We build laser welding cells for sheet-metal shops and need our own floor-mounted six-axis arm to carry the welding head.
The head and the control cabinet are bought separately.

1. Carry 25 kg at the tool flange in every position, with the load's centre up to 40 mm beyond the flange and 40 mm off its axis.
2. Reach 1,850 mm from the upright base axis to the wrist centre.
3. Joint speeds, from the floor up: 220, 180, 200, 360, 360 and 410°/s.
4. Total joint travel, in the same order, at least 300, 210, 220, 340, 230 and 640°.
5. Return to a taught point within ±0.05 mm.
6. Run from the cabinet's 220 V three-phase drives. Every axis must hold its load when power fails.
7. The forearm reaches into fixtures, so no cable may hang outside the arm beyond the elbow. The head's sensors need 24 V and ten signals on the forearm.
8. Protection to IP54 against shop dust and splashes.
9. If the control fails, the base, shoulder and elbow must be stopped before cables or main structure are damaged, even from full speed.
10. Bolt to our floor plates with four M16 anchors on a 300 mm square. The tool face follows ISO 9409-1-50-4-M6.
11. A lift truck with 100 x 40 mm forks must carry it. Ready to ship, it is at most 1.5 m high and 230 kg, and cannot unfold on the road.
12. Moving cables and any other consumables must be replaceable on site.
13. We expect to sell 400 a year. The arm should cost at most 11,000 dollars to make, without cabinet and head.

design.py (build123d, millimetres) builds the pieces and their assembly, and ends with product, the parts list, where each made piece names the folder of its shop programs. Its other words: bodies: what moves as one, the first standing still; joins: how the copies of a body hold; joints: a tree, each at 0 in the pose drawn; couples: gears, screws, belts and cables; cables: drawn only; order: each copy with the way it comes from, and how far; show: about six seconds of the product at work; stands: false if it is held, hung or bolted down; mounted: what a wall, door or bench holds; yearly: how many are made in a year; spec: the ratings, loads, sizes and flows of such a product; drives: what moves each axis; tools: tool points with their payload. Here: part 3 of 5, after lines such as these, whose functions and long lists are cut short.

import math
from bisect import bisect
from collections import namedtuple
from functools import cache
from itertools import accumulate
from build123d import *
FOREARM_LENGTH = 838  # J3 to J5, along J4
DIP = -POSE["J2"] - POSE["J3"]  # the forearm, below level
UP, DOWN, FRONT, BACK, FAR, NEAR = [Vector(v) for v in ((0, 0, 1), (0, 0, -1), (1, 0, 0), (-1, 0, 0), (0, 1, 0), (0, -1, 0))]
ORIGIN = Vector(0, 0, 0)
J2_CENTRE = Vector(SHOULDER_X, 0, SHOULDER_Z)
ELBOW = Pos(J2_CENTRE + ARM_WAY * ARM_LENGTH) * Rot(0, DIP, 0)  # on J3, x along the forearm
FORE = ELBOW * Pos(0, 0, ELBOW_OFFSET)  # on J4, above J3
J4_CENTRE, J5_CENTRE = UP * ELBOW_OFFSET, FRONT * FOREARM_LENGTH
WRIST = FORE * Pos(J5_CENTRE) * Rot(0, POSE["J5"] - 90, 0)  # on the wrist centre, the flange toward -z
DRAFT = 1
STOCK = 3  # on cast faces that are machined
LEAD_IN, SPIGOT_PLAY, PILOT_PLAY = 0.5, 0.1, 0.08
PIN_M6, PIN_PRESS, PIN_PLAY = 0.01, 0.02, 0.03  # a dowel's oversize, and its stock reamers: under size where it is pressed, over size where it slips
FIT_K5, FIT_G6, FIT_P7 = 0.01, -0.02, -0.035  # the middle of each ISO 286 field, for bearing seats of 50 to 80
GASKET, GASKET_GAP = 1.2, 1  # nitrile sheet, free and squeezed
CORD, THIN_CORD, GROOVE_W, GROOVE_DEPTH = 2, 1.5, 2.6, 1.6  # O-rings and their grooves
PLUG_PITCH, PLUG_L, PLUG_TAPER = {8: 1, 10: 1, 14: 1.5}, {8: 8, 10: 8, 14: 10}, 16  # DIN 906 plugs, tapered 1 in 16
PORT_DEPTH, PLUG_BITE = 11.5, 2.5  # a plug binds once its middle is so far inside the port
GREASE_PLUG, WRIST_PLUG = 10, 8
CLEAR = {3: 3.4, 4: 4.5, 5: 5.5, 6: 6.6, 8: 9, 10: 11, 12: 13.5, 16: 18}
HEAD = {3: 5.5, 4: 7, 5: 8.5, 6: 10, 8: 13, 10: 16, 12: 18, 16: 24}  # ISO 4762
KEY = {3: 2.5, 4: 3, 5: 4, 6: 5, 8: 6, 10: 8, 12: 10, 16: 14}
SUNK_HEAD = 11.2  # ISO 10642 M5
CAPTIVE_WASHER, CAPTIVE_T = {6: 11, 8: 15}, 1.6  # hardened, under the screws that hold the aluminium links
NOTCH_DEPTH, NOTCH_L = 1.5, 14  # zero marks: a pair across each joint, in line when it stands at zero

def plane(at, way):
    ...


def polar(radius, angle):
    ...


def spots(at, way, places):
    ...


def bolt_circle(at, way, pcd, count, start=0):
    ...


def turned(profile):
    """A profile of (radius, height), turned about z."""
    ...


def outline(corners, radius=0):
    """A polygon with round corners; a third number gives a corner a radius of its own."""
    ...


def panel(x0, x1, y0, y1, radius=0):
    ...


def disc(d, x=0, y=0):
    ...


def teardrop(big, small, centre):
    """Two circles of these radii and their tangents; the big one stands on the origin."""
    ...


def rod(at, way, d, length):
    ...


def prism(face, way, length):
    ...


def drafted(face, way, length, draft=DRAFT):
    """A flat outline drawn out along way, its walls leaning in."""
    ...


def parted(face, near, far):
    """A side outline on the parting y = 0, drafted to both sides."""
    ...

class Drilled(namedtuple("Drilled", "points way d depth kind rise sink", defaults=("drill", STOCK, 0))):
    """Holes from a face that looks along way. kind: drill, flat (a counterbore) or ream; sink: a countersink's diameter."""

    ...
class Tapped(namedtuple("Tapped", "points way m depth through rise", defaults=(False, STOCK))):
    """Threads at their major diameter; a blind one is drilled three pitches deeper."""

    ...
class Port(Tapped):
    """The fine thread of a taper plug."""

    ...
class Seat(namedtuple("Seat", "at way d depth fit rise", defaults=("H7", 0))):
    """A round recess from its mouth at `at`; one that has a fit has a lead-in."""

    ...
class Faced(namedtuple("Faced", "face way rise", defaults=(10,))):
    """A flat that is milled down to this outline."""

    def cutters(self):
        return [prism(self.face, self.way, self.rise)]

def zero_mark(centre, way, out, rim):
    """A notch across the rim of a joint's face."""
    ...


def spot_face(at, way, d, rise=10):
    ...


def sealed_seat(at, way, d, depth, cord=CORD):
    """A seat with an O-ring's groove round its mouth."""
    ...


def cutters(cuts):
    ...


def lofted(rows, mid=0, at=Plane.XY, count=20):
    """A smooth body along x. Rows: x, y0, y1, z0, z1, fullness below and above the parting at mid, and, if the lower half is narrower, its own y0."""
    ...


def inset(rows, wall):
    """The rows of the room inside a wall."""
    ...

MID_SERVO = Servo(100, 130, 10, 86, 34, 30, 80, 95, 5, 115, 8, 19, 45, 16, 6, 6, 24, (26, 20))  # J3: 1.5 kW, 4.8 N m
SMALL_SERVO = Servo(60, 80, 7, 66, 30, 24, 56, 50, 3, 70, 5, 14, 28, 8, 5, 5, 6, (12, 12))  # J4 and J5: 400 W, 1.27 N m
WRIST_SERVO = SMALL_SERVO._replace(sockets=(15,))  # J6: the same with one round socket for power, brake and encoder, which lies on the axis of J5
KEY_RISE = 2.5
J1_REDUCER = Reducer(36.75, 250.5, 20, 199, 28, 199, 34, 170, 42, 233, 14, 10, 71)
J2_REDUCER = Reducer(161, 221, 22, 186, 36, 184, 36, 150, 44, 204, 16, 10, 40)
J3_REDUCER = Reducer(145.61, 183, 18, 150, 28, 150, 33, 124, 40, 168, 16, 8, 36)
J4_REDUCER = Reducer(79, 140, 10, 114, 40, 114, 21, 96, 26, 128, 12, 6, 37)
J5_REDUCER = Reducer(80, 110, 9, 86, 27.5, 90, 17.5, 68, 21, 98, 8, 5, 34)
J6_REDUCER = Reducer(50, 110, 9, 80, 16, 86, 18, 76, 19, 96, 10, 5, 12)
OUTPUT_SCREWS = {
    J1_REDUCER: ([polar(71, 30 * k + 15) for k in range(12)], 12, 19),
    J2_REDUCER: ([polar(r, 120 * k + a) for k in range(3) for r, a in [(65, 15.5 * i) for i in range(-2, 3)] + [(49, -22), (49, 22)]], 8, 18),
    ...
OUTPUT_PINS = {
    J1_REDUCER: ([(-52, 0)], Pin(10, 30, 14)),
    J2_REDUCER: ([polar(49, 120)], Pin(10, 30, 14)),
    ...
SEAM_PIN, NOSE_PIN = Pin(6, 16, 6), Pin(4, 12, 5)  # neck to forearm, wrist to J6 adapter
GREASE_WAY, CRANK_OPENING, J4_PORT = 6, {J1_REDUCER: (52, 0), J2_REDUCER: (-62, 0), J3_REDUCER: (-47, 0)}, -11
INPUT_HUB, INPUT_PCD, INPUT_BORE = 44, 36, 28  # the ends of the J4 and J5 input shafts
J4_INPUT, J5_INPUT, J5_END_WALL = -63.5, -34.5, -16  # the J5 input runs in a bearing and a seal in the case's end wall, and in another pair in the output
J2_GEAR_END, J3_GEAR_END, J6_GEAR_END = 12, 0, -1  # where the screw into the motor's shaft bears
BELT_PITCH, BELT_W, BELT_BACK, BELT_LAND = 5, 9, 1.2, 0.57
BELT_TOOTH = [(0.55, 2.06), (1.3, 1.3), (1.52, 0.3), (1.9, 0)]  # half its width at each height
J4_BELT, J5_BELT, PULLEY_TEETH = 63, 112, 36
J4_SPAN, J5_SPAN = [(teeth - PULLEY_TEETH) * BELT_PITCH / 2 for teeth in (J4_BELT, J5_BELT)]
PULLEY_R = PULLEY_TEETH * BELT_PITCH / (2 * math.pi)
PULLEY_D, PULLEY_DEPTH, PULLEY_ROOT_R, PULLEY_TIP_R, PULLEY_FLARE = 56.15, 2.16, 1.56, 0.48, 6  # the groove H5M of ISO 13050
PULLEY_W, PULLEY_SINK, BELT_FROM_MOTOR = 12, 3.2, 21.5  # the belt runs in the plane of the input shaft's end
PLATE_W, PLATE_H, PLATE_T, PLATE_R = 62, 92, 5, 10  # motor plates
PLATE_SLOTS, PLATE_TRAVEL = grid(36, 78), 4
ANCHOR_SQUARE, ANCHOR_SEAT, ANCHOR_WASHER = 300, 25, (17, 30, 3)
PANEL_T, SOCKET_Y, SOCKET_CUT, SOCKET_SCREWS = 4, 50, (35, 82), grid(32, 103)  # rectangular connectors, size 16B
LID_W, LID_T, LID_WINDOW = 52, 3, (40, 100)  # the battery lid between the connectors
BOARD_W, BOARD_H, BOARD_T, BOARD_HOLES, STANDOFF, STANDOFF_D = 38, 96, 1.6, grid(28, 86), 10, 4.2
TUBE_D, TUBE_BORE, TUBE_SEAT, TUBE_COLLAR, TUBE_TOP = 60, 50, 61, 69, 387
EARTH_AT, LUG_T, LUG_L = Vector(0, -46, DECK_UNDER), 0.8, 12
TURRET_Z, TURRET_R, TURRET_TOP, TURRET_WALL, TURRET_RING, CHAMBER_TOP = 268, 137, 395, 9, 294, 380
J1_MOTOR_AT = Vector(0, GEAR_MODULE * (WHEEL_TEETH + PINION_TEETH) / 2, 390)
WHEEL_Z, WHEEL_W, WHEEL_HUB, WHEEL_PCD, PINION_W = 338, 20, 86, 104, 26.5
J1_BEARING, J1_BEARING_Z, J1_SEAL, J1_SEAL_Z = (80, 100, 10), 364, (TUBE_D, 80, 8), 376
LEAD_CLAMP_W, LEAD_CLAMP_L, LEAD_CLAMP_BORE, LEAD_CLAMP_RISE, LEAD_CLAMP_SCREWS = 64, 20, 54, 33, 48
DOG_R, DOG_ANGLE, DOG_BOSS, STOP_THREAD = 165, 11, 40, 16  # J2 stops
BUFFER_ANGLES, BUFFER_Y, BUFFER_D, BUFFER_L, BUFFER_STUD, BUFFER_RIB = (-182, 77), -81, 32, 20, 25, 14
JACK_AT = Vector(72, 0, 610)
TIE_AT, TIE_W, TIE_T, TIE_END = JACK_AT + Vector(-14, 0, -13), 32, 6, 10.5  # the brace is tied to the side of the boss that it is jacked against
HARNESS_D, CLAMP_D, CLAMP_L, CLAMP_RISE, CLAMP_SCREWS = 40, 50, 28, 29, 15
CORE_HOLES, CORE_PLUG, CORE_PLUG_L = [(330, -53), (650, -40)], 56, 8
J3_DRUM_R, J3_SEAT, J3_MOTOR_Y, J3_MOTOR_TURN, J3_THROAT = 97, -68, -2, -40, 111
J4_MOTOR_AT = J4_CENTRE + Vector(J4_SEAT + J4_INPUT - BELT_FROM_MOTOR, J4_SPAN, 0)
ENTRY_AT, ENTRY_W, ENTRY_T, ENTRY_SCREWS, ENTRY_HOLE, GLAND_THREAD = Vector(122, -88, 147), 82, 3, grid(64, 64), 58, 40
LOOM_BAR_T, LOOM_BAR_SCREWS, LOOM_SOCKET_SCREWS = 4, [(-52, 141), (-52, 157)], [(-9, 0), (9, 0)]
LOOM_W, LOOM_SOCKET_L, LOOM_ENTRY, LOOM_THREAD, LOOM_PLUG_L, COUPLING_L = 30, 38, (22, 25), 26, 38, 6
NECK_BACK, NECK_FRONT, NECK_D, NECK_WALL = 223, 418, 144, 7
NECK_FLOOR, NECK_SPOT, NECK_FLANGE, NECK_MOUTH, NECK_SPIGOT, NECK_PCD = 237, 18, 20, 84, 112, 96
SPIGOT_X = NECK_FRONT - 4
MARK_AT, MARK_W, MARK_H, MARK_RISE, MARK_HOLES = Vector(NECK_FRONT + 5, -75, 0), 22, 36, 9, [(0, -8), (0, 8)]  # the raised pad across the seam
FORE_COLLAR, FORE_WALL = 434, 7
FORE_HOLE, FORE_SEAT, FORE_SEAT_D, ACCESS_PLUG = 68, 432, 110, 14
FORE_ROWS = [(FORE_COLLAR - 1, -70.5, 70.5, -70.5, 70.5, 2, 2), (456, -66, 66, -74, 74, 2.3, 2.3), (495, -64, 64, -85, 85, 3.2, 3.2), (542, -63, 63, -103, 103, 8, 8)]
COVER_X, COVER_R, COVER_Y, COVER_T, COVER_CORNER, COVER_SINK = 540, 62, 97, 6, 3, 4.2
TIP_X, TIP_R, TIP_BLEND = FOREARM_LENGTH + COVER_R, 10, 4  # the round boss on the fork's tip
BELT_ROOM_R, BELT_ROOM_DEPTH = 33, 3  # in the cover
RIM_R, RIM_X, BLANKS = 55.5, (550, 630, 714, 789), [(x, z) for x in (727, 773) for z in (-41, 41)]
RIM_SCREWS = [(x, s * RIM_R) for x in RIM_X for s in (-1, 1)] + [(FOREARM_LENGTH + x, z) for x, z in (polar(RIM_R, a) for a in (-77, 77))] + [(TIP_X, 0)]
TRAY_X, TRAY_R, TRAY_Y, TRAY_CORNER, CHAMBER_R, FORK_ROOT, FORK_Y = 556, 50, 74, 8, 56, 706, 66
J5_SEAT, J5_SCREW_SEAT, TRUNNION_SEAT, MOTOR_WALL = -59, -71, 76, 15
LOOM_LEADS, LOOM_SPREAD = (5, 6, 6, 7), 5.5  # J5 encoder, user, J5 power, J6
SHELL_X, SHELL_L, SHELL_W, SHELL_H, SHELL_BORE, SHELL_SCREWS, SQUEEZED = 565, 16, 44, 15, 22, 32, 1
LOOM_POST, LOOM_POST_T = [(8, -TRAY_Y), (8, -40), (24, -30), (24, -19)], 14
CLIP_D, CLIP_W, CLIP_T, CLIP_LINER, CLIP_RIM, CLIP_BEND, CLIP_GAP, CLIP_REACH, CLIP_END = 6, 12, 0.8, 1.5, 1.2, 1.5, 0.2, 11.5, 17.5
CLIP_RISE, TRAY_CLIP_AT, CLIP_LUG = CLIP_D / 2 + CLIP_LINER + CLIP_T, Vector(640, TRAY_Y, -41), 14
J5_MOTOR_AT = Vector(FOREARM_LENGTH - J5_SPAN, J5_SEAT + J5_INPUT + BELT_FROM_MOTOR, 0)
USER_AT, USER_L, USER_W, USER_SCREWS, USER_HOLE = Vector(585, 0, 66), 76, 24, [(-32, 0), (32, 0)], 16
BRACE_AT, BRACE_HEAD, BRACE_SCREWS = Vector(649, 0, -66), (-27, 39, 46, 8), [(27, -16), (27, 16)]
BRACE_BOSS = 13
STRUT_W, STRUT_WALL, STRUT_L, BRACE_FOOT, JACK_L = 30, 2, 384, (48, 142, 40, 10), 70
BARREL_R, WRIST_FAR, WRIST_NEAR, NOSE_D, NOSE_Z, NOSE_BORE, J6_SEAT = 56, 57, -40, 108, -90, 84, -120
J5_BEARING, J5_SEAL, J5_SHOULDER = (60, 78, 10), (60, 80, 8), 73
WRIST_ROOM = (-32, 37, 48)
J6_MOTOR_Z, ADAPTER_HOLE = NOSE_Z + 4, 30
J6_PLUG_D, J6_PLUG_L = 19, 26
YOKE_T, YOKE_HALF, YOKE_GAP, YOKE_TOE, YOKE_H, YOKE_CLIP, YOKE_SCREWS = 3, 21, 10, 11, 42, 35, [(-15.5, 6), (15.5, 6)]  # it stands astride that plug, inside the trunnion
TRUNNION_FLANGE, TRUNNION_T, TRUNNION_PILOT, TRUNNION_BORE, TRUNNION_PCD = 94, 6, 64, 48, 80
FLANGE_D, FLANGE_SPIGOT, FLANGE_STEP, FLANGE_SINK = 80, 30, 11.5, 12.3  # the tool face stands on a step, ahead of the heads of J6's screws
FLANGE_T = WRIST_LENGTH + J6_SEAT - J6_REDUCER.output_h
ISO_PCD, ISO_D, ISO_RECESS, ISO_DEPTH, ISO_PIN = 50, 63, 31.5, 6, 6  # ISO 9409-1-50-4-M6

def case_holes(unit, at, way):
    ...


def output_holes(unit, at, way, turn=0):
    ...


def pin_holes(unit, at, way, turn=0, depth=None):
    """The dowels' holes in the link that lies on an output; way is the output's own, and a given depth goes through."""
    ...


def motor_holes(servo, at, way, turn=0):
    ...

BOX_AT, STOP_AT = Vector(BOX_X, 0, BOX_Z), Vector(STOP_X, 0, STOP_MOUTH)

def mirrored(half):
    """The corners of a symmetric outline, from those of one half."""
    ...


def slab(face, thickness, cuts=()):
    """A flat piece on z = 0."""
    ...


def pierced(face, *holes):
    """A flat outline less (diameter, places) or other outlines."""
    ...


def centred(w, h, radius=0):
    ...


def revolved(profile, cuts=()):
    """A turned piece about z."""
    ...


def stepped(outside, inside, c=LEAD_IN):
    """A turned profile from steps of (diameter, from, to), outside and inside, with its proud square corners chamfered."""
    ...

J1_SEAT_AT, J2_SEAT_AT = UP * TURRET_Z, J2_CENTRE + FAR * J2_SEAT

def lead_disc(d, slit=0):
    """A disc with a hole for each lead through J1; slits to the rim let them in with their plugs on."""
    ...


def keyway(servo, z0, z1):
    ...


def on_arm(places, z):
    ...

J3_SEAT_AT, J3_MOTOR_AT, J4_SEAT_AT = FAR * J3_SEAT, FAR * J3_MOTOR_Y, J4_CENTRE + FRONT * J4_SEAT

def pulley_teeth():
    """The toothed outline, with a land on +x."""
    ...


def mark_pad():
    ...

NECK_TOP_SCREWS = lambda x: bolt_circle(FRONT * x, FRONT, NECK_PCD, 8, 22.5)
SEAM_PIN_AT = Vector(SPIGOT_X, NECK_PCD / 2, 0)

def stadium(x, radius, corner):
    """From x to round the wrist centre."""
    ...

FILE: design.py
def cover_outline(x=COVER_X, wider=0):
    """A side cover with the boss on its tip."""
    big, small = COVER_R + wider + TIP_BLEND, TIP_R + wider + TIP_BLEND
    angle = math.degrees(math.acos((COVER_R**2 + big**2 - small**2) / (2 * COVER_R * big)))
    blends = [(FOREARM_LENGTH + u, v) for u, v in (polar(big, s * angle) for s in (-1, 1))]
    with BuildSketch() as sketch:
        add([stadium(x, COVER_R + wider, COVER_CORNER), disc(2 * (TIP_R + wider), TIP_X)])
        Polygon((FOREARM_LENGTH, 0), blends[0], (TIP_X, 0), blends[1], align=None)
        add([disc(2 * TIP_BLEND, *p) for p in blends], mode=Mode.SUBTRACT)
    return sketch.face()


J5_SEAT_AT = J5_CENTRE + FAR * J5_SEAT
SHELL_SEATS = [Vector(SHELL_X, -SHELL_H, s * SHELL_SCREWS / 2) for s in (-1, 1)]


@cache
def forearm_form():
    """The outside as cast; it parts on y = 0."""
    side, head = COVER_Y + STOCK, BRACE_HEAD
    with BuildPart() as form:
        add(rod(FRONT * (SPIGOT_X - 10), FRONT, NECK_D, FORE_COLLAR - SPIGOT_X + 15))
        chamfer(form.faces().sort_by(Axis.X)[-1].edges(), 5)
        add(parted(panel(SPIGOT_X - STOCK - 0.5, 500, -100, 100), 100, 100), mode=Mode.INTERSECT)
        add(lofted(FORE_ROWS, at=Plane.XZ, count=12))
        add(parted(cover_outline(COVER_X - 3, side * math.tan(math.radians(DRAFT))), side, side))
        add(parted(panel(USER_AT.X - USER_L / 2, USER_AT.X + USER_L / 2, 58, USER_AT.Z + 2, 2), USER_W / 2 + 1, USER_W / 2 + 1))
        add(parted(panel(BRACE_AT.X + head[0], BRACE_AT.X + head[1], BRACE_AT.Z - 2, -58, 2), head[2] / 2, head[2] / 2))
        add(mark_pad())
    return form.part

@cache
def forearm_room():
    """The motor chamber, both trays and the gap of the fork."""
    rows = inset(FORE_ROWS, FORE_WALL + 1)
    rows = [(FORE_COLLAR, -62, 62, -62, 62, 2, 2), *rows[1:3], (COVER_X + 7, -54, 54, 8 - COVER_Y, COVER_Y - 8, 5, 5)]
    motor, wall = J5_MOTOR_AT.X, FORK_ROOT - FORE_WALL - 1
    tray = Plane.XZ * stadium(TRAY_X, TRAY_R, TRAY_CORNER)
    with BuildPart() as room:
        add(lofted(rows, at=Plane.XZ, count=12))
        add(rod(FRONT * (SPIGOT_X - 10), FRONT, FORE_HOLE, 40))
        add(prism(Plane.YZ.offset(COVER_X - 10) * panel(8 - TRAY_Y, TRAY_Y + 3, -CHAMBER_R, CHAMBER_R, 8), FRONT, wall - COVER_X + 10))
        add([prism(Pos(0, s * TRAY_Y, 0) * tray, FAR * s, 30) for s in (-1, 1)])
        add(prism(Pos(0, 0, -80) * panel(FORK_ROOT, 950, -FORK_Y, FORK_Y, 6), UP, 160))
        add(prism(Plane.XZ.offset(TRAY_Y) * panel(motor - 48, wall + 2, -CHAMBER_R - 2, CHAMBER_R + 2), FAR, MOTOR_WALL), mode=Mode.SUBTRACT)
        extrude(Plane.YZ.offset(SHELL_X) * outline([(y, z) for z, y in mirrored(LOOM_POST)], 2), LOOM_POST_T / 2, both=True, mode=Mode.SUBTRACT)
        add([rod(p + FAR * 2, NEAR, LOOM_POST_T - 1, 8) for p in SHELL_SEATS], mode=Mode.SUBTRACT)
        extrude(plane(TRAY_CLIP_AT + FAR * 2, NEAR) * teardrop(CLIP_LUG / 2, CLIP_LUG / 2, (0, -CHAMBER_R - TRAY_CLIP_AT.Z)), 18, dir=NEAR, mode=Mode.SUBTRACT)
        add(prism(Plane.XZ.offset(TRAY_Y + 1) * panel(motor - 41, motor + 34, -32, 32, 5), FAR, 30))
        add([rod(p, UP, 16, BRACE_BOSS) for p in spots(BRACE_AT, DOWN, BRACE_SCREWS)] + [rod(p, DOWN, 12, 18) for p in spots(USER_AT, UP, USER_SCREWS)], mode=Mode.SUBTRACT)
        add([rod(J5_CENTRE + FAR * (J5_SEAT + 2), NEAR, J5_REDUCER.d + 4, J5_SEAT - J5_SCREW_SEAT + 4), rod(J5_CENTRE + FAR * FORK_Y, FAR, 2 * TRAY_R + 2, TRUNNION_SEAT + 2 - FORK_Y)], mode=Mode.SUBTRACT)
        add([rod(J5_CENTRE, NEAR, J5_REDUCER.spigot - 2 * STOCK, 80), rod(J5_CENTRE, FAR, TRUNNION_PILOT - 2 * STOCK, 80)])
    return room.part


def rim_holes(y):
    return [Vector(x, y, z) for x, z in RIM_SCREWS]


J5_BACK_FACE = spot_face(J5_SEAT_AT, FAR, J5_REDUCER.d + 7, 3)
COLLAR_BACK_FACE = spot_face(FRONT * FORE_SEAT, FRONT, FORE_SEAT_D, 3)
FOREARM_SHOULDER = Faced(plane(FRONT * NECK_FRONT, BACK) * pierced(disc(NECK_D + 12), disc(NECK_SPIGOT - SPIGOT_PLAY)), BACK, NECK_FRONT - SPIGOT_X)
FOREARM_CUTS = [
    spot_face(FRONT * SPIGOT_X, BACK, NECK_D + 12),
    FOREARM_SHOULDER,
    Drilled(NECK_TOP_SCREWS(SPIGOT_X), BACK, CLEAR[6], FORE_COLLAR - SPIGOT_X + 1),
    Drilled([SEAM_PIN_AT], BACK, SEAM_PIN.d + PIN_PLAY, SEAM_PIN.out + 2, "ream"),
    COLLAR_BACK_FACE,
    Tapped(spots(MARK_AT, NEAR, MARK_HOLES), NEAR, 4, 6),
    *[Faced(Plane.XZ.offset(-s * COVER_Y) * panel(COVER_X - 0.5, TIP_X + TIP_R + 8, -COVER_R - 14, COVER_R + 14, 11), FAR * s) for s in (-1, 1)],
    *[Tapped(rim_holes(s * COVER_Y), FAR * s, 4, 10.5) for s in (-1, 1)],
    spot_face(J5_CENTRE + FAR * J5_SCREW_SEAT, NEAR, 2 * TRAY_R - 2, 3),
    Seat(J5_CENTRE + FAR * J5_SCREW_SEAT, NEAR, J5_REDUCER.spigot, J5_SEAT - J5_SCREW_SEAT + 3),
    J5_BACK_FACE,
    Drilled(case_holes(J5_REDUCER, J5_CENTRE + FAR * J5_SCREW_SEAT, NEAR), NEAR, CLEAR[5], J5_SEAT - J5_SCREW_SEAT + 3, rise=COVER_Y + J5_SCREW_SEAT),
    Drilled(case_holes(J5_REDUCER, J5_CENTRE + FAR * J5_SCREW_SEAT, NEAR), NEAR, 10, 0, "flat", COVER_Y + J5_SCREW_SEAT + 1),
    Faced(plane(J5_MOTOR_AT, NEAR) * centred(PLATE_W + PLATE_TRAVEL + 4, PLATE_H + 3, PLATE_R + 0.5), NEAR, TRAY_Y + J5_MOTOR_AT.Y + 1),
    Tapped(spots(J5_MOTOR_AT, NEAR, PLATE_SLOTS), NEAR, 4, 8.5),
    Faced(Plane.XZ.offset(-USER_W / 2 - 2) * panel(USER_AT.X - USER_L / 2 - 12, USER_AT.X + USER_L / 2 + 12, USER_AT.Z, USER_AT.Z + 23, 11), NEAR, USER_W + 4),
    *[Faced(Plane.XZ.offset(s) * panel(BRACE_AT.X + BRACE_HEAD[0] - 12, BRACE_AT.X + BRACE_HEAD[1] + 12, BRACE_AT.Z - 23, BRACE_AT.Z, 11), FAR * s, BRACE_HEAD[2] / 2 + 2) for s in (-1, 1)],
    spot_face(J5_CENTRE + FAR * TRUNNION_SEAT, FAR, 2 * TRAY_R - 2, 3),
    *sealed_seat(J5_CENTRE + FAR * TRUNNION_SEAT, FAR, TRUNNION_PILOT, TRUNNION_SEAT - FORK_Y + 1),
    Tapped(bolt_circle(J5_CENTRE + FAR * TRUNNION_SEAT, FAR, TRUNNION_PCD, 4, 45), FAR, 5, TRUNNION_SEAT - FORK_Y, True),
    Drilled(SHELL_SEATS, FAR, LOOM_POST_T + 2, 0, "flat"),
    Tapped(SHELL_SEATS, FAR, 5, 11.5),
    Drilled([TRAY_CLIP_AT], FAR, CLIP_LUG + 2, 0, "flat"),
    Tapped([TRAY_CLIP_AT], FAR, 5, 10),
    Port(NECK_TOP_SCREWS(FORK_ROOT), FRONT, ACCESS_PLUG, FORE_WALL + 1, True),  # plugged ways through which each collar screw goes in on its key
    Drilled([J5_CENTRE + Vector(0, FORK_Y + 4, COVER_R + 0.5)], UP, 2 * NOTCH_DEPTH, 3),  # the zero mark, beside the wrist's notch
    Tapped(spots(USER_AT, UP, USER_SCREWS), UP, 4, 9.5),
    Drilled([USER_AT], UP, USER_HOLE, USER_AT.Z - TRAY_R + 1),
    Tapped(spots(BRACE_AT, DOWN, BRACE_SCREWS), DOWN, 6, BRACE_BOSS, True),
]


def make_forearm():
    with BuildPart() as forearm:
        add(forearm_form())
        add(forearm_room(), mode=Mode.SUBTRACT)
        add(cutters(FOREARM_CUTS), mode=Mode.SUBTRACT)
    return forearm.part


SIDE_COVER_CUTS = [
    Drilled(spots(UP * COVER_T, UP, RIM_SCREWS), UP, CLEAR[4], COVER_T + 1),
    Drilled(spots(UP * COVER_T, UP, RIM_SCREWS), UP, 8, COVER_SINK, "flat"),
    Tapped(spots(UP * COVER_T, UP, BLANKS), UP, 5, COVER_T, True),
    Faced(Pos(J5_MOTOR_AT.X, 0, BELT_ROOM_DEPTH) * teardrop(BELT_ROOM_R, BELT_ROOM_R, (J5_SPAN, 0)), DOWN, BELT_ROOM_DEPTH + 1),
]


def make_side_cover():
    return slab(cover_outline(), COVER_T, SIDE_COVER_CUTS)


def make_side_gasket():
    return slab(pierced(cover_outline(), stadium(TRAY_X, TRAY_R, TRAY_CORNER), (CLEAR[4], RIM_SCREWS)), GASKET)


VENT = 8


def make_brace_head():
    """Its open slot slides off the two screws once they are eased."""
    x0, x1, w, t = BRACE_HEAD
    return slab(pierced(panel(x0, x1, -w / 2, w / 2, 3), Pos(BRACE_SCREWS[1]) * teardrop(CLEAR[6] / 2, CLEAR[6] / 2, (0, -w)), disc(VENT)), t)


def make_brace_strut():
    with BuildPart() as strut:
        extrude(pierced(centred(STRUT_W, STRUT_W, 2 * STRUT_WALL), centred(STRUT_W - 2 * STRUT_WALL, STRUT_W - 2 * STRUT_WALL, STRUT_WALL)), STRUT_L + STRUT_W, dir=UP)
        split(bisect_by=Plane(UP * STRUT_L, z_dir=UP.rotate(Axis.Y, DIP)), keep=Keep.BOTTOM)
    return strut.part


BRACE_FOOT_CUTS = [Tapped([Vector(JACK_AT.X, 0, BRACE_FOOT[3])], UP, 12, BRACE_FOOT[3], True)]


def brace_foot_blank():
    return panel(*BRACE_FOOT[:2], -BRACE_FOOT[2] / 2, BRACE_FOOT[2] / 2, 3)


def make_brace_foot():
    return slab(brace_foot_blank(), BRACE_FOOT[3], BRACE_FOOT_CUTS)


def make_brace_tie():
    """It hangs from the foot, and its open slot slides off the turret's screw once that is eased."""
    top = BRACE_FOOT_Z - BRACE_FOOT[3] - TIE_AT.Z
    return slab(pierced(panel(-TIE_W / 2, TIE_W / 2, -top, TIE_END, 2), teardrop(CLEAR[8] / 2, CLEAR[8] / 2, (-TIE_W, 0))), TIE_T)


# ================================================================ wrist
J5_OUTPUT_Y = J5_SEAT + J5_REDUCER.output_h
J5_BEARING_Y = WRIST_FAR - J5_SEAL[2] - J5_BEARING[2]
NOSE_PIN_AT = Vector(*polar(J6_REDUCER.pcd / 2, 360 / J6_REDUCER.count), NOSE_Z)


@cache
def wrist_form():
    """The outside as cast; it parts on y = 0."""
    with BuildPart() as form:
        add(rod(DOWN * 2, DOWN, NOSE_D, 10 - NOSE_Z))
        add(parted(panel(-100, 100, NOSE_Z - STOCK - 0.5, 100), 100, 100), mode=Mode.INTERSECT)
        add(plane(ORIGIN, FAR).location * turned([(0, WRIST_NEAR - 14), (BARREL_R - 1, WRIST_NEAR - 14), (BARREL_R, 0), (BARREL_R - 1, WRIST_FAR + STOCK), (0, WRIST_FAR + STOCK)]))
        add(drafted(Plane.XZ.offset(STOCK - WRIST_NEAR) * disc(J5_REDUCER.d + 3), NEAR, 20, -DRAFT), mode=Mode.SUBTRACT)
    return form.part


@cache
def wrist_room():
    near, far, top = WRIST_ROOM
    with BuildPart() as room:
        add(rod(FAR * near, FAR, 2 * top, far - near))
        add(rod(ORIGIN, DOWN, NOSE_BORE, 10 - NOSE_Z))
        add(prism(Plane.XZ.offset(-near) * panel(-60, 60, NOSE_Z + 8, 60), NEAR, 20), mode=Mode.SUBTRACT)
        add(prism(Plane.XZ.offset(-far) * panel(-60, 60, NOSE_Z + 8, 60), FAR, 20), mode=Mode.SUBTRACT)
        add(prism(Pos(0, 0, NOSE_Z - 10) * pierced(disc(NOSE_D), disc(NOSE_BORE - 4)), UP, 16), mode=Mode.SUBTRACT)
        add(rod(ORIGIN, FAR, J5_SHOULDER, WRIST_FAR + 10))
    return room.part


WRIST_CUTS = [
    spot_face(UP * NOSE_Z, DOWN, NOSE_D + 4),
    *sealed_seat(UP * NOSE_Z, DOWN, NOSE_BORE, 6, THIN_CORD),
    Tapped(case_holes(J6_REDUCER, UP * NOSE_Z, DOWN), DOWN, 5, 12.5),
    Drilled([NOSE_PIN_AT], DOWN, NOSE_PIN.d - PIN_PRESS, NOSE_PIN.length - NOSE_PIN.out + 1, "ream"),
    spot_face(FAR * WRIST_NEAR, NEAR, J5_REDUCER.d + 5, 15),
    Seat(FAR * WRIST_NEAR, NEAR, J5_REDUCER.output, J5_OUTPUT_Y - WRIST_NEAR),
    pin_holes(J5_REDUCER, FAR * J5_OUTPUT_Y, FAR, depth=WRIST_ROOM[0] - J5_OUTPUT_Y + 1),
    spot_face(FAR * WRIST_FAR, FAR, 2 * BARREL_R + 4),
    zero_mark(FAR * WRIST_FAR, FAR, FRONT, BARREL_R),
    Seat(FAR * WRIST_FAR, FAR, J5_SEAL[1], J5_SEAL[2]),
    Seat(FAR * (WRIST_FAR - J5_SEAL[2]), FAR, J5_BEARING[1] + FIT_P7, J5_BEARING[2], "P7"),  # retaining compound keeps the ring fast when the aluminium is hot
    Drilled(output_holes(J5_REDUCER, FAR * WRIST_ROOM[0], FAR), FAR, CLEAR[5], WRIST_ROOM[0] - J5_OUTPUT_Y + 1, rise=0.5, sink=SUNK_HEAD),
]


def make_wrist_housing():
    with BuildPart() as wrist:
        add(wrist_form())
        add(wrist_room(), mode=Mode.SUBTRACT)
        add(cutters(WRIST_CUTS), mode=Mode.SUBTRACT)
    return wrist.part


# The play on its pilot lets the trunnion find the reducer's axis before its screws are tightened.
JOURNAL = J5_BEARING[0] + FIT_G6  # ground; the inner ring slides on it, and the seal runs on it
TRUNNION = stepped([(JOURNAL, J5_BEARING_Y, FORK_Y), (TRUNNION_PILOT - PILOT_PLAY, FORK_Y, TRUNNION_SEAT), (TRUNNION_FLANGE, TRUNNION_SEAT, TRUNNION_SEAT + TRUNNION_T)], [(TRUNNION_BORE, J5_BEARING_Y, TRUNNION_SEAT + TRUNNION_T)], 1)
TRUNNION_CUTS = [Drilled(bolt_circle(UP * (TRUNNION_SEAT + TRUNNION_T), UP, TRUNNION_PCD, 4, 45), UP, CLEAR[5], TRUNNION_T + 1)]


def make_trunnion():
    return revolved(TRUNNION, TRUNNION_CUTS)


ADAPTER_FLOOR, ADAPTER_PILOT = J6_SEAT + J6_REDUCER.spigot_l + 2, J6_MOTOR_Z - SMALL_SERVO.pilot_h - 1
ADAPTER = stepped([(NOSE_D, J6_SEAT, NOSE_Z), (NOSE_BORE - 0.04, NOSE_Z, J6_MOTOR_Z)], [(J6_REDUCER.spigot, J6_SEAT, ADAPTER_FLOOR), (ADAPTER_HOLE, ADAPTER_FLOOR, ADAPTER_PILOT), (SMALL_SERVO.pilot, ADAPTER_PILOT, J6_MOTOR_Z)])
J6_PORTS = [(way * NOSE_D / 2 + UP * (ADAPTER_FLOOR + 1), way) for way in (FRONT, BACK)]  # grease in and out, just above the reducer's open end
ADAPTER_CUTS = [
    Drilled(case_holes(J6_REDUCER, UP * NOSE_Z, UP), UP, CLEAR[5], NOSE_Z - J6_SEAT + 1, rise=1),
    Tapped(motor_holes(SMALL_SERVO, UP * J6_MOTOR_Z, UP), UP, 5, 10.5),
    Drilled([NOSE_PIN_AT], UP, NOSE_PIN.d + PIN_PLAY, NOSE_PIN.out + 2, "ream", 1),
    zero_mark(UP * J6_SEAT, DOWN, FRONT, NOSE_D / 2 + 3),
    *[cut for p, way in J6_PORTS for cut in (Drilled([p], way, GREASE_WAY - 1, (NOSE_D - ADAPTER_HOLE) / 2 + 1), Port([p], way, WRIST_PLUG, PORT_DEPTH))],
]


def make_j6_adapter():
    return revolved(ADAPTER, ADAPTER_CUTS)


YOKE_THREAD = Tapped([Vector(CLIP_REACH, -CLIP_RISE, YOKE_CLIP)], FAR, 5, YOKE_T, True)


def yoke_upright(start):
    """The bridge and its two legs, in x and z."""
    return outline(mirrored([(YOKE_GAP, J6_PLUG_L + 1, 2), (YOKE_GAP, start), (YOKE_HALF, start), (YOKE_HALF, YOKE_H, 3)]))


def make_cable_yoke():
    """It holds J6's cable on the axis of J5; its feet lie on z = 0."""
    t, face = YOKE_T, -CLIP_RISE
    side = outline([(YOKE_TOE, 0), (YOKE_TOE, t), (face, t, t), (face, YOKE_H), (face - t, YOKE_H), (face - t, 0, 2 * t)])
    with BuildPart() as yoke:
        extrude(Plane.YZ * side, YOKE_HALF, both=True)
        extrude(Plane.XZ * yoke_upright(0), YOKE_H, both=True, mode=Mode.INTERSECT)
        add(cutters([YOKE_THREAD, Drilled(on_arm(YOKE_SCREWS, t), UP, CLEAR[4], t + 1)]), mode=Mode.SUBTRACT)
    return yoke.part


TOOL_FLANGE = stepped([(FLANGE_SPIGOT - 0.03, -3, 0), (FLANGE_D, 0, FLANGE_STEP), (ISO_D, FLANGE_STEP, FLANGE_T)], [(0, -3, FLANGE_T - ISO_DEPTH), (ISO_RECESS, FLANGE_T - ISO_DEPTH, FLANGE_T)])
FLANGE_SCREWS = output_holes(J6_REDUCER, UP * FLANGE_T, UP)
TOOL_FLANGE_CUTS = [
    Drilled(FLANGE_SCREWS, UP, CLEAR[5], FLANGE_T + 1),
    Drilled(FLANGE_SCREWS, UP, 9.5, FLANGE_SINK, "flat"),
    Tapped(bolt_circle(UP * FLANGE_T, UP, ISO_PCD, 4, 45), UP, 6, FLANGE_T, True),
    Drilled([Vector(ISO_PCD / 2, 0, FLANGE_T)], UP, ISO_PIN, FLANGE_T + 1, "ream"),
    pin_holes(J6_REDUCER, ORIGIN, UP),
    zero_mark(UP * FLANGE_STEP, UP, FRONT, FLANGE_D / 2 + 5),
]


def make_tool_flange():
    return revolved(TOOL_FLANGE, TOOL_FLANGE_CUTS)


# ================================================================ bought parts
def socketed(profile, key, top, depth):
    with BuildPart() as screw:
        add(turned(profile))
        extrude(Pos(0, 0, top) * Face(Wire.make_polygon([polar(key / math.sqrt(3), 60 * k) for k in range(6)])), depth, dir=DOWN, mode=Mode.SUBTRACT)
    return screw.part


def shank(m, length):
    return [(0, -length), (m / 2 - 0.5, -length), (m / 2, 0.5 - length)]


@cache
def cap_screw(m, length):
    r = HEAD[m] / 2
    return socketed([*shank(m, length), (m / 2, 0), (r, 0), (r, 0.9 * m), (r - 0.1 * m, m), (0, m)], KEY[m], m, 0.55 * m)


@cache
def washer_screw(m, length):
    """A cap screw with a captive washer; its length counts from under the head."""
    r, top = HEAD[m] / 2, CAPTIVE_T + m
    washer_rim = [(CAPTIVE_WASHER[m] / 2, 0), (CAPTIVE_WASHER[m] / 2, CAPTIVE_T)]
    return socketed([*shank(m, length - CAPTIVE_T), (m / 2, 0), *washer_rim, (r, CAPTIVE_T), (r, top - 0.1 * m), (r - 0.1 * m, top), (0, top)], KEY[m], top, 0.55 * m)


@cache
def dowel(pin):
    """Its lead, which goes in first, lies on z = 0."""
    r, lead = (pin.d + PIN_M6) / 2, pin.d / 5
    return revolved([(0, 0), (r - 0.27 * lead, 0), (r, lead), (r, pin.length - 0.4 * lead), (r - 0.4 * lead, pin.length), (0, pin.length)])


@cache
def sunk_screw(length):
    return socketed([*shank(5, length), (2.5, 2.5 - SUNK_HEAD / 2), (SUNK_HEAD / 2, 0), (0, 0)], 3, 0, 2)


@cache
def button_screw(length):
    return socketed([*shank(5, length), (2.5, 0), (4.75, 0), (4.75, 0.4), (3.6, 1.9), (1.9, 2.75), (0, 2.75)], 3, 2.75, 1.6)


@cache
def set_screw(m, length):
    return socketed([*shank(m, length), (m / 2, 0), (0, 0)], m / 2, 0, 0.4 * length)


@cache
def taper_plug(m):
    """Its thread has its full size midway along."""
    length, c = PLUG_L[m], 0.6 * PLUG_PITCH[m]
    low, high = [m / 2 + s * (length / 2 - c) / PLUG_TAPER / 2 for s in (-1, 1)]
    return socketed([(0, -length), (low - c, -length), (low, c - length), (high, -c), (high - c, 0), (0, 0)], m / 2, 0, length / 2)


def hexagon(across, height, z=0):
    return prism(Face(Wire.make_polygon([(*polar(across / math.sqrt(3), 60 * k), z) for k in range(6)])), UP, height)


def make_anchor_screw():
    return cap_screw(16, ANCHOR_SEAT + ANCHOR_WASHER[2])


def make_jack_screw():
    with BuildPart() as screw:
        add([hexagon(18, 7.5), turned([*shank(12, JACK_L), (6, 0), (0, 0)])])
    return screw.part


def nut(across, m, height):
    with BuildPart() as piece:
        add(hexagon(across, height))
        Hole(m / 2)
    return piece.part


def ring(bore, d, z0, z1):
    return turned([(bore / 2, z0), (d / 2, z0), (d / 2, z1), (bore / 2, z1)])


@cache
def washer(bore, d, t):
    return revolved([(bore / 2, 0), (d / 2, 0), (d / 2, t), (bore / 2, t)])


@cache
def o_ring(bore, cord=CORD):
    return Torus(bore / 2 + cord / 2, cord / 2)


def shaft_seal(bore, d, w):
    r, h = bore / 2, (d + 0.2 - bore) / 2
    case = [(0.93, 0), (1, 0.1), (1, 0.9), (0.93, 1), (0.76, 1), (0.72, 0.95), (0.72, 0.28)]
    lip = [(0.3, 0.28), (0.25, 0.42), (0.41, 0.6), (0.36, 0.88), (0.23, 0.95), (0, 0.72), (0.205, 0.28), (0.22, 0)]
    return revolved([(r + a * h, b * w) for a, b in case] + [(r + a * w, b * w) for a, b in lip])


def bearing_outer(bore, d, w):
    """The outer ring with its deep groove."""
    land, groove = d - 0.3 * (d - bore), d - 0.2 * (d - bore)
    return revolved(stepped([(d, 0, w)], [(land, 0, 0.25 * w), (groove, 0.25 * w, 0.75 * w), (land, 0.75 * w, w)], 0.3))


def bearing_inner(bore, d, w):
    """The inner ring with its cage of balls, which run in the outer ring's groove."""
    race, cage, z0, z1 = bore + 0.3 * (d - bore), d - 0.2 * (d - bore) - 0.06, 0.25 * w + 0.03, 0.75 * w - 0.03
    return revolved(stepped([(race, 0, z0), (cage, z0, z1), (race, z1, w)], [(bore, 0, w)], 0.3))


def servo_section(s):
    """Square, with its corners notched for the screws."""
    notch = s.pcd / math.sqrt(8) - HEAD[s.screw] / 2 - 1
    with BuildSketch() as section:
        RectangleRounded(s.square, 2 * notch, s.square / 40)
        RectangleRounded(2 * notch, s.square, s.square / 40)
    return section.face()


def servo_plug(s, z, length):
    return prism(Plane.YZ.offset(s.square / 2 - 4) * (Pos(0, z) * centred(length, length, 0.3 * length)), FRONT, s.plug + 4)


def plug_places(s):
    """Power and brake, then encoder."""
    return [Vector(s.square / 2 + s.plug, 0, z) for z in (-s.stator - s.brake / 2, -s.stator - s.brake - s.encoder / 2)]


J6_SOCKET = Vector(WRIST_SERVO.square / 2 + WRIST_SERVO.plug, 0, J6_MOTOR_Z)
J6_MOTOR_THREADS = Tapped([J6_SOCKET + Vector(-WRIST_SERVO.plug, *p) for p in YOKE_SCREWS], FRONT, 4, 8.5)


@cache
def servo_stator(s):
    with BuildPart() as stator:
        with BuildSketch():
            Rectangle(s.square, s.square)
            Circle(s.corner / 2, mode=Mode.INTERSECT)
        extrude(amount=-s.flange)
        extrude(servo_section(s), s.stator, dir=DOWN)
        add(rod(ORIGIN, UP, s.pilot - 0.03, s.pilot_h))
        add(Drilled(motor_holes(s, ORIGIN, UP), UP, CLEAR[s.screw], s.flange + 0.5).cutters(), mode=Mode.SUBTRACT)
        if s is not MID_SERVO:
            add(ring(s.pilot - 0.03, s.pilot + 2 * GROOVE_W, -GROOVE_DEPTH, 0), mode=Mode.SUBTRACT)
        add([rod(UP * 10, DOWN, s.shaft + 6.1, s.stator + 10), rod(DOWN * (s.flange + 5), DOWN, 0.55 * s.square + 1, s.stator - s.flange - 10)], mode=Mode.SUBTRACT)
    return stator.part


@cache
def servo_brake(s):
    with BuildPart() as brake:
        extrude(Pos(0, 0, -s.stator) * servo_section(s), s.brake, dir=DOWN)
        chamfer(brake.faces().sort_by(Axis.Z)[-1].edges(), 0.5)
        add(rod(J6_SOCKET, BACK, s.sockets[0], s.plug + 4) if s is WRIST_SERVO else servo_plug(s, plug_places(s)[0].Z, s.sockets[0]))
        add([rod(DOWN * s.stator, DOWN, s.shaft + 6.1, s.brake), rod(DOWN * (s.stator + 5), DOWN, 0.6 * s.square + 1, 6)], mode=Mode.SUBTRACT)
        if s is WRIST_SERVO:
            add(J6_MOTOR_THREADS.cutters(), mode=Mode.SUBTRACT)
    return brake.part


@cache
def servo_encoder(s):
    z = -s.stator - s.brake
    with BuildPart() as encoder:
        add(turned([(0, z), (0, z - s.encoder), (s.cap / 2 - 4, z - s.encoder), (s.cap / 2, z - s.encoder + 4), (s.cap / 2, z)]))
        for size in s.sockets[1:]:
            add(prism(Plane.YZ * (Pos(0, plug_places(s)[1].Z) * centred(size, size, 0.3 * size)), FRONT, s.square / 2 + s.plug))
        add(rod(UP * z, DOWN, 0.7 * s.cap, s.encoder - 6), mode=Mode.SUBTRACT)
    return encoder.part


def shaft_thread(s):
    return Tapped([UP * s.shaft_l], UP, s.end_screw, 2.2 * s.end_screw)


@cache
def servo_rotor(s):
    """The shaft with its key, magnets, brake disc and code disc."""
    back, journal = -s.stator - s.brake, s.shaft + 6
    steps = [(0.5 * s.cap, back - 8, back - 6), (journal, back - 6, -s.stator - 10), (0.6 * s.square, -s.stator - 10, -s.stator - 6), (journal, -s.stator - 6, 6 - s.stator)]
    steps += [(0.55 * s.square, 6 - s.stator, -s.flange - 6), (journal, -s.flange - 6, s.shoulder), (s.shaft, s.shoulder, s.shaft_l)]
    with BuildPart() as rotor:
        add(turned(stepped(steps, [(0, back - 8, s.shaft_l)])))
        add(prism(Pos(0, 0, s.shoulder + 2) * panel(0, s.shaft / 2 + KEY_RISE, -s.key / 2, s.key / 2), UP, s.shaft_l - s.shoulder - 4))
        add(shaft_thread(s).cutters(), mode=Mode.SUBTRACT)
    return rotor.part


def output_threads(unit):
    return Tapped(output_holes(unit, UP * unit.output_h, UP), UP, *OUTPUT_SCREWS[unit][1:])


def input_threads(z):
    return Tapped(bolt_circle(UP * z, DOWN, INPUT_PCD, 6), DOWN, 3, 5.5)


J5_CASE_THREADS = Tapped(case_holes(J5_REDUCER, ORIGIN, DOWN), DOWN, J5_REDUCER.screw, J5_REDUCER.flange, True)


def output_steps(unit):
    """Diameter, from, to; the widest step is the main bearing's inner race."""
    if unit in (J1_REDUCER, J2_REDUCER, J3_REDUCER):
        return [(unit.output, -unit.spigot_l, -8), (unit.output + 8, -8, 16), (unit.output, 16, unit.output_h)]
    if unit is J4_REDUCER:
        return [(unit.output, -32, -8), (unit.output + 6, -8, 12), (unit.output, 12, unit.output_h)]
    return [(64, 2 - unit.spigot_l if unit is J6_REDUCER else J5_END_WALL + 1, 8), (unit.output + 4, 8, 14), (unit.output, 14, unit.output_h)]


def reducer_case(unit):
    """The case with its pin ring or rigid spline, and the main bearing's outer race."""
    inside = [(d + 0.2, z0 - 0.2 * (k != 2), z1 + 0.2) for k, (d, z0, z1) in enumerate(output_steps(unit))]
    with BuildPart() as case:
        add(turned(stepped([(unit.spigot - PILOT_PLAY, -unit.spigot_l, 0), (unit.d, 0, unit.flange)] + [(unit.nose, unit.flange, unit.nose_h)] * (unit.nose_h > unit.flange), [(0, -unit.spigot_l, unit.nose_h)])))
        add([rod(UP * z0, UP, d, z1 - z0) for d, z0, z1 in inside] + [rod(DOWN * unit.spigot_l, UP, 62 if unit is J6_REDUCER else INPUT_HUB + 0.06, unit.spigot_l + 10)], mode=Mode.SUBTRACT)
        add(ring(unit.spigot - PILOT_PLAY, unit.spigot + 2 * GROOVE_W, 0, GROOVE_DEPTH), mode=Mode.SUBTRACT)
        if unit is J4_REDUCER:
            add([rod(UP * J4_PORT, way, GREASE_WAY, unit.spigot) for way in (FRONT, NEAR)], mode=Mode.SUBTRACT)
        if unit is J5_REDUCER:
            add(J5_CASE_THREADS.cutters(), mode=Mode.SUBTRACT)
        else:
            add(Drilled(case_holes(unit, UP * unit.flange, UP), UP, CLEAR[unit.screw], unit.flange + 1, rise=1).cutters(), mode=Mode.SUBTRACT)
    return case.part


def reducer_output(unit):
    """The carrier with its cycloid discs, or the flexspline with its flange."""
    steps = output_steps(unit)
    low, cup = steps[0][1], unit in (J5_REDUCER, J6_REDUCER)
    places, pin = OUTPUT_PINS[unit]
    inside = [(60.4, low, 5), (unit.bore, 5, unit.output_h)] if cup else [(unit.bore, low, unit.output_h)]
    with BuildPart() as output:
        add(turned(stepped([*steps[:-1], (unit.output - PILOT_PLAY, *steps[-1][1:])], inside)))
        add(cutters([output_threads(unit), Drilled(spots(UP * unit.output_h, UP, places), UP, pin.d + PIN_PLAY, pin.out + 1, sink=pin.d + 1)]), mode=Mode.SUBTRACT)
        if unit in CRANK_OPENING:
            add(rod(Vector(*CRANK_OPENING[unit], low), UP, GREASE_WAY + 2, unit.output_h - low), mode=Mode.SUBTRACT)
        if unit is J6_REDUCER:
            add(rod(UP * unit.output_h, DOWN, FLANGE_SPIGOT, 4), mode=Mode.SUBTRACT)
    return output.part


def input_gear(servo, motor_z, end, outside):
    """Keyed on the motor's shaft and drawn against its shoulder by a screw."""
    z0, z1 = motor_z + servo.shoulder, motor_z + servo.shaft_l + 0.5
    with BuildPart() as gear:
        add(turned(stepped(outside or [(servo.shaft + 15, z0, end)], [(servo.shaft, z0, z1), (CLEAR[servo.end_screw], z1, end)])))
        add(keyway(servo, z0, z1), mode=Mode.SUBTRACT)
    return gear.part


J6_MOTOR_IN_UNIT = J6_SEAT - J6_MOTOR_Z
CENTRE_GEAR_THREADS = Tapped(bolt_circle(UP * (TURRET_Z - WHEEL_Z), DOWN, WHEEL_PCD, 6), DOWN, 5, 8, True)


def make_j1_centre_gear():
    """Its k5 journal centres the wheel and grips the bearing."""
    top, seat, low = TURRET_Z - J1_BEARING_Z - J1_BEARING[2], TURRET_Z - WHEEL_Z, -J1_REDUCER.spigot_l - 1
    return revolved(stepped([(J1_BEARING[0] + FIT_K5, top, seat), (WHEEL_PCD + 14, seat, seat + 8), (J1_BEARING[0], seat + 8, low), (J1_REDUCER.bore - 0.1, low, 0)], [(TUBE_D + 2, top, 0)]), [CENTRE_GEAR_THREADS])


def make_j4_input_shaft():
    return revolved(stepped([(INPUT_HUB - 0.03, J4_INPUT, -33), (J4_REDUCER.bore - 0.1, -33, J4_REDUCER.output_h - 2)], [(INPUT_BORE, J4_INPUT, J4_REDUCER.output_h - 2)]), [input_threads(J4_INPUT)])


def make_j5_wave_generator():
    """The hollow input shaft, journalled on both sides of its cam."""
    cam, end = J5_END_WALL + 2, J5_REDUCER.output_h - 2
    steps = [(INPUT_HUB - 0.03, J5_INPUT, cam), (60, cam, cam + 9), (J5_REDUCER.bore - 0.06, cam + 9, end)]
    return revolved(stepped(steps, [(INPUT_BORE, J5_INPUT, end)]), [input_threads(J5_INPUT)])

def make_j6_wave_generator():
    return input_gear(SMALL_SERVO, J6_MOTOR_IN_UNIT, J6_GEAR_END, [(26, J6_MOTOR_IN_UNIT + SMALL_SERVO.shoulder, -13), (60, -13, J6_GEAR_END)])


SET_SCREW_AT, SET_SCREW_L = Vector(SMALL_SERVO.shaft / 2 + KEY_RISE, 0, SMALL_SERVO.shoulder + 4), 6
PULLEY_THREAD = Tapped([SET_SCREW_AT + FRONT * (SET_SCREW_L + 0.5)], FRONT, 4, SET_SCREW_L, True)


@cache
def make_motor_pulley():
    z0, z1, half = SMALL_SERVO.shoulder, SMALL_SERVO.shaft_l, BELT_W / 2 + 1
    with BuildPart() as pulley:
        extrude(Pos(0, 0, BELT_FROM_MOTOR) * pierced(pulley_teeth(), disc(SMALL_SERVO.shaft)), half, both=True)
        add([ring(SMALL_SERVO.shaft, 32, z0, z1), *[ring(SMALL_SERVO.shaft, PULLEY_D + 5, z, z + 1) for z in (BELT_FROM_MOTOR - half - 1, BELT_FROM_MOTOR + half)]])
        add([keyway(SMALL_SERVO, z0, z1), *PULLEY_THREAD.cutters()], mode=Mode.SUBTRACT)
    return pulley.part


def timing_belt(teeth):
    """Round pulleys on the origin and on +x."""
    span, turn = (teeth - PULLEY_TEETH) * BELT_PITCH / 2, math.pi * PULLEY_R

    def point(s, h):
        side, s = (1, s) if s < span + turn else (-1, s - span - turn)
        x, y = polar(PULLEY_R + h, 90 - math.degrees(max(s - span, 0) / PULLEY_R))
        x += min(s, span)
        return (x, y) if side > 0 else (span - x, -y)

    tooth = [(-u, depth) for u, depth in BELT_TOOTH[::-1]] + BELT_TOOTH
    with BuildPart() as belt:
        with BuildSketch():
            add(teardrop(PULLEY_R + BELT_BACK, PULLEY_R + BELT_BACK, (span, 0)))
            Polygon(*[point((k + 0.5) * BELT_PITCH + u, -BELT_LAND - depth) for k in range(teeth) for u, depth in tooth][::-1], align=None, mode=Mode.SUBTRACT)
        extrude(amount=BELT_W / 2, both=True)
    return belt.part


SOCKET_FLANGE, SOCKET_RISE, SOCKET_DEPTH = 6, 28, 16


def socket_flange():
    return pierced(centred(43, 113, 4), (CLEAR[4], SOCKET_SCREWS))


def make_socket_gasket():
    return slab(pierced(socket_flange(), centred(*SOCKET_CUT, 2)), GASKET)


@cache
def base_connector(*modules):
    """A bulkhead housing, size 16B, with two latches and a keyed frame of modules: columns, rows and diameter of their pins."""
    length = 66 / len(modules)
    with BuildPart() as connector:
        extrude(socket_flange(), SOCKET_FLANGE, dir=UP)
        extrude(centred(40, 92, 3), SOCKET_RISE, dir=UP)
        extrude(centred(SOCKET_CUT[0] - 1, SOCKET_CUT[1] - 2, 2), SOCKET_DEPTH, dir=DOWN)
        extrude(Pos(0, 0, SOCKET_RISE) * centred(33, 82, 2), 12, dir=DOWN, mode=Mode.SUBTRACT)
        for m, (columns, rows, pin) in enumerate(modules):
            add([rod(Vector(28 * ((i + 0.5) / columns - 0.5), length * (m + (k + 0.5) / rows) - 33, SOCKET_RISE - 12), UP, pin, 9) for i in range(columns) for k in range(rows)])
        for s in (-1, 1):
            lever = outline([(s * 36, 11), (s * 44, 11), (s * 56, 21), (s * 62, 34), (s * 56, 36), (s * 51, 25)], 1.5)
            add([prism(Plane.YZ.offset(x) * lever, FRONT, 3) for x in (-23, 20)] + [rod(Vector(-23, s * 58, 32), FRONT, 4, 46)])
    return connector.part


def user_flange():
    return pierced(centred(USER_L - 2, USER_W, 4), (CLEAR[4], USER_SCREWS))


def make_user_gasket():
    # It closes the lead's hole in the top of the forearm
    return slab(pierced(user_flange(), disc(USER_HOLE)), GASKET)


def make_user_connector():
    with BuildPart() as connector:
        extrude(user_flange(), 4, dir=UP)
        extrude(Pos(-2, 0) * centred(46, USER_W - 4, 4), 15, dir=UP)
        extrude(Pos(-4, 0, 15) * centred(44, USER_W, 5), 6, dir=UP)
        add([prism(Plane.XZ.offset(y) * outline([(-12, 7), (20, 7), (25, 12), (22, 15), (-12, 12)], 1), NEAR, 2) for y in (10, -12)])
        add(rod(ORIGIN, DOWN, USER_HOLE - 1, 8))
    return connector.part


CLAMP_THREADS = Tapped([Vector(s * CLAMP_SCREWS / 2, 0, 0) for s in (-1, 1)], DOWN, 5, 8)


@cache
def make_harness_clamp():
    r = CLAMP_D / 2
    with BuildPart() as clamp:
        add(plane(UP * CLAMP_RISE, FRONT).location * turned(stepped([(CLAMP_D, -14, -8), (CLAMP_D - 4, -8, -3), (CLAMP_D, -3, 3), (CLAMP_D - 4, 3, 8), (CLAMP_D, 8, 14)], [(HARNESS_D + 0.5, -14, 14)])))
        extrude(centred(CLAMP_L, 22, 2), CLAMP_RISE - HARNESS_D / 2 - 0.5, dir=UP)
        add([prism(Plane.YZ.offset(-6) * (Pos(s * r, CLAMP_RISE) * centred(7, 12, 2)), FRONT, 12) for s in (-1, 1)])
        add(CLAMP_THREADS.cutters(), mode=Mode.SUBTRACT)
    return clamp.part


LEAD_CLAMP_THREADS = Tapped([Vector(0, s * LEAD_CLAMP_SCREWS / 2, 0) for s in (-1, 1)], DOWN, 5, 10)


@cache
def make_lead_clamp():
    """Two shells that two screws draw together; the leads run along x."""
    half, r = LEAD_CLAMP_W / 2, LEAD_CLAMP_BORE / 2
    with BuildPart() as clamp:
        extrude(Plane.YZ * pierced(panel(-half, half, 0, LEAD_CLAMP_W, 3), disc(LEAD_CLAMP_BORE, 0, LEAD_CLAMP_RISE)), LEAD_CLAMP_L / 2, both=True)
        extrude([Plane.YZ * (Pos(s * half, LEAD_CLAMP_RISE) * centred(2, 1)) for s in (-1, 1)], LEAD_CLAMP_L, both=True, mode=Mode.SUBTRACT)
        add(cutters([LEAD_CLAMP_THREADS, Drilled([Vector(0, s * r, LEAD_CLAMP_W) for s in (-1, 1)], UP, 7.5, 5)]), mode=Mode.SUBTRACT)
    return clamp.part


@cache
def make_lead_insert():
    return slab(lead_disc(LEAD_CLAMP_BORE + SQUEEZED), LEAD_CLAMP_L)


SHELL_HOLES = [Vector(0, s * SHELL_SCREWS / 2, SHELL_H) for s in (-1, 1)]


def make_loom_shell():
    """It meets its twin on z = 0, and the leads run along x."""
    with BuildPart() as shell:
        extrude(centred(SHELL_L, SHELL_W, 3), SHELL_H, dir=UP)
        add([rod(BACK * SHELL_L, FRONT, SHELL_BORE, 2 * SHELL_L), *Drilled(SHELL_HOLES, UP, CLEAR[5], SHELL_H).cutters()], mode=Mode.SUBTRACT)
    return shell.part


def loom_place(k, radius):
    return polar(radius, 90 * k + 45)


def make_loom_insert():
    return slab(pierced(disc(SHELL_BORE + SQUEEZED), *[disc(d, *loom_place(k, LOOM_SPREAD)) for k, d in enumerate(LOOM_LEADS)]), SHELL_L)


def make_clip_band():
    """Its lower leg lies on z = 0, and the cable runs along y."""
    r, bend, upper = CLIP_RISE - CLIP_T / 2, CLIP_BEND + CLIP_T / 2, 1.5 * CLIP_T + CLIP_GAP
    fall = math.degrees(math.asin((CLIP_RISE - upper - bend) / (r + bend)))
    knee = polar(r + bend, fall)[0]
    with BuildPart() as band:
        with BuildLine(Plane.XZ) as path:
            Line((CLIP_END, CLIP_T / 2), (0, CLIP_T / 2))
            CenterArc((0, CLIP_RISE), r, -90, -270 - fall)
            CenterArc((knee, upper + bend), bend, 180 - fall, 90 + fall)
            Line((knee, upper), (CLIP_END, upper))
        sweep(plane(Vector(CLIP_END, 0, CLIP_T / 2), BACK) * centred(CLIP_W, CLIP_T), path.line)
        add(rod(FRONT * CLIP_REACH, UP, 5.3, CLIP_D), mode=Mode.SUBTRACT)
        fillet(band.edges().filter_by(Axis.Z).group_by(Axis.X)[-1], 0.4 * CLIP_W)
    return band.part


def make_clip_liner():
    """A rubber channel that grips the band's edges."""
    half = CLIP_W / 2
    channel = Plane.YZ * outline(mirrored([(half + 0.05, CLIP_T + 0.05), (half + 0.05, -0.05), (half - 2, -0.05), (half - 2, -CLIP_T), (half + CLIP_RIM, -CLIP_T), (half + CLIP_RIM, CLIP_T + CLIP_LINER)]))
    with BuildPart() as liner:
        extrude(channel, 4, dir=FRONT)
        revolve(channel, Axis(UP * CLIP_RISE, FAR), 275)
        split(bisect_by=Plane.XY)
    return liner.part


LOOM_SOCKET_THREADS = Tapped(spots(ORIGIN, DOWN, LOOM_SOCKET_SCREWS), DOWN, 4, 7)


def make_loom_socket():
    """The leads enter from -x."""
    reach, z = LOOM_ENTRY
    with BuildPart() as socket:
        extrude(centred(LOOM_W, LOOM_W, 4), LOOM_SOCKET_L, dir=UP)
        add([rod(UP * LOOM_SOCKET_L, UP, LOOM_THREAD, COUPLING_L), rod(UP * z, BACK, LOOM_W - 6, reach)])
        add(LOOM_SOCKET_THREADS.cutters(), mode=Mode.SUBTRACT)
    return socket.part


def round_plug(d, length, thread):
    """A keyed plug with its coupling nut on z = 0 and a clamp for its leads."""
    return revolved(stepped([(d, 0, 0.4 * length), (d - 2, 0.4 * length, 0.7 * length), (d - 5, 0.7 * length, length)], [(thread, 0, COUPLING_L), (0, COUPLING_L, length)]))


GLAND_L, GLAND_STUB = 58, 12
GLAND_WAYS = [polar(11.5, 45 * k) for k in range(8)] + [(0, 0)]  # the holes of its sealing insert; the lowest is the widest


def make_gland():
    with BuildPart() as gland:
        add(turned(stepped([(GLAND_THREAD, -GLAND_STUB, 0), (45, 0, 40), (44, 40, GLAND_L)], [(0, -GLAND_STUB, 0), (HARNESS_D + 0.5, 0, GLAND_L)])))
        add([rod(Vector(*p, 1), DOWN, 8.5 if k == 6 else 6.5, GLAND_STUB + 2) for k, p in enumerate(GLAND_WAYS)], mode=Mode.SUBTRACT)
        add([hexagon(46, 7).cut(rod(ORIGIN, UP, 42, 7)), hexagon(46, 14, 22).cut(rod(ORIGIN, UP, 42, 40))])
    return gland.part


def make_earth_lug():
    with BuildPart() as lug:
        extrude(pierced(teardrop(5, 3, (LUG_L, 0)), disc(5.3)), LUG_T, dir=UP)
        add(rod(FRONT * LUG_L, UP, 5, LUG_L))
    return lug.part


@cache
def make_buffer():
    """A stop bolt whose steel head has a urethane jacket."""
    return socketed([*shank(STOP_THREAD, BUFFER_STUD), (STOP_THREAD / 2, 0), (BUFFER_D / 2, 0), (BUFFER_D / 2, BUFFER_L - 2), (BUFFER_D / 2 - 2, BUFFER_L), (0, BUFFER_L)], KEY[STOP_THREAD], BUFFER_L, 9)


@cache
def make_core_plug():
    r = CORE_PLUG / 2 + 0.1
    return revolved([(0, 0), (r - 1, 0), (r, 1), (r, CORE_PLUG_L), (r - 1.5, CORE_PLUG_L), (r - 1.5, 1.5), (0, 1.5)])


# ================================================================ places
def at(frame, points, way, lift=0, turn=0):
    """Copies on these points of a link, their z along way."""
    return [frame * plane(p + way * lift, way).location * Rot(0, 0, turn) for p in (points if isinstance(points, list) else [points])]


def tightened(m, ports):
    """Taper plugs in the mouths of these ports."""
    return [port * Pos(0, 0, PLUG_L[m] / 2 - PLUG_BITE) for port in ports]


def around(place, points, way=UP, lift=0):
    return [copy for one in place for copy in at(one, points, way, lift)]


WORLD = Location()
PANEL = at(WORLD, BOX_AT, BACK, GASKET_GAP)
SOCKETS = around(PANEL, [Vector(s * SOCKET_Y, 0, PANEL_T + GASKET_GAP) for s in (-1, 1)])
LID = around(PANEL, UP * (PANEL_T + GASKET_GAP))
BOARD = [LID[0] * Pos(0, 0, LID_T - STANDOFF) * Rot(180, 0, 0)]
J1_UNIT, J2_UNIT = at(WORLD, J1_SEAT_AT, DOWN), at(WORLD, J2_SEAT_AT, NEAR)
J3_UNIT, J4_UNIT = at(ELBOW, J3_SEAT_AT, NEAR), at(ELBOW, J4_SEAT_AT, FRONT)
J5_UNIT, J6_UNIT = at(FORE, J5_SEAT_AT, FAR), at(WRIST, UP * J6_SEAT, DOWN)
J1_MOTOR, J2_MOTOR = at(WORLD, J1_MOTOR_AT, DOWN, turn=180), at(WORLD, J2_CENTRE, NEAR, turn=-90)
J3_MOTOR, J4_MOTOR = at(ELBOW, J3_MOTOR_AT, NEAR, turn=J3_MOTOR_TURN), at(ELBOW, J4_MOTOR_AT, FRONT, turn=90)
J5_MOTOR, J6_MOTOR = at(FORE, J5_MOTOR_AT, NEAR, turn=180), at(WRIST, UP * J6_MOTOR_Z, DOWN, turn=-90)
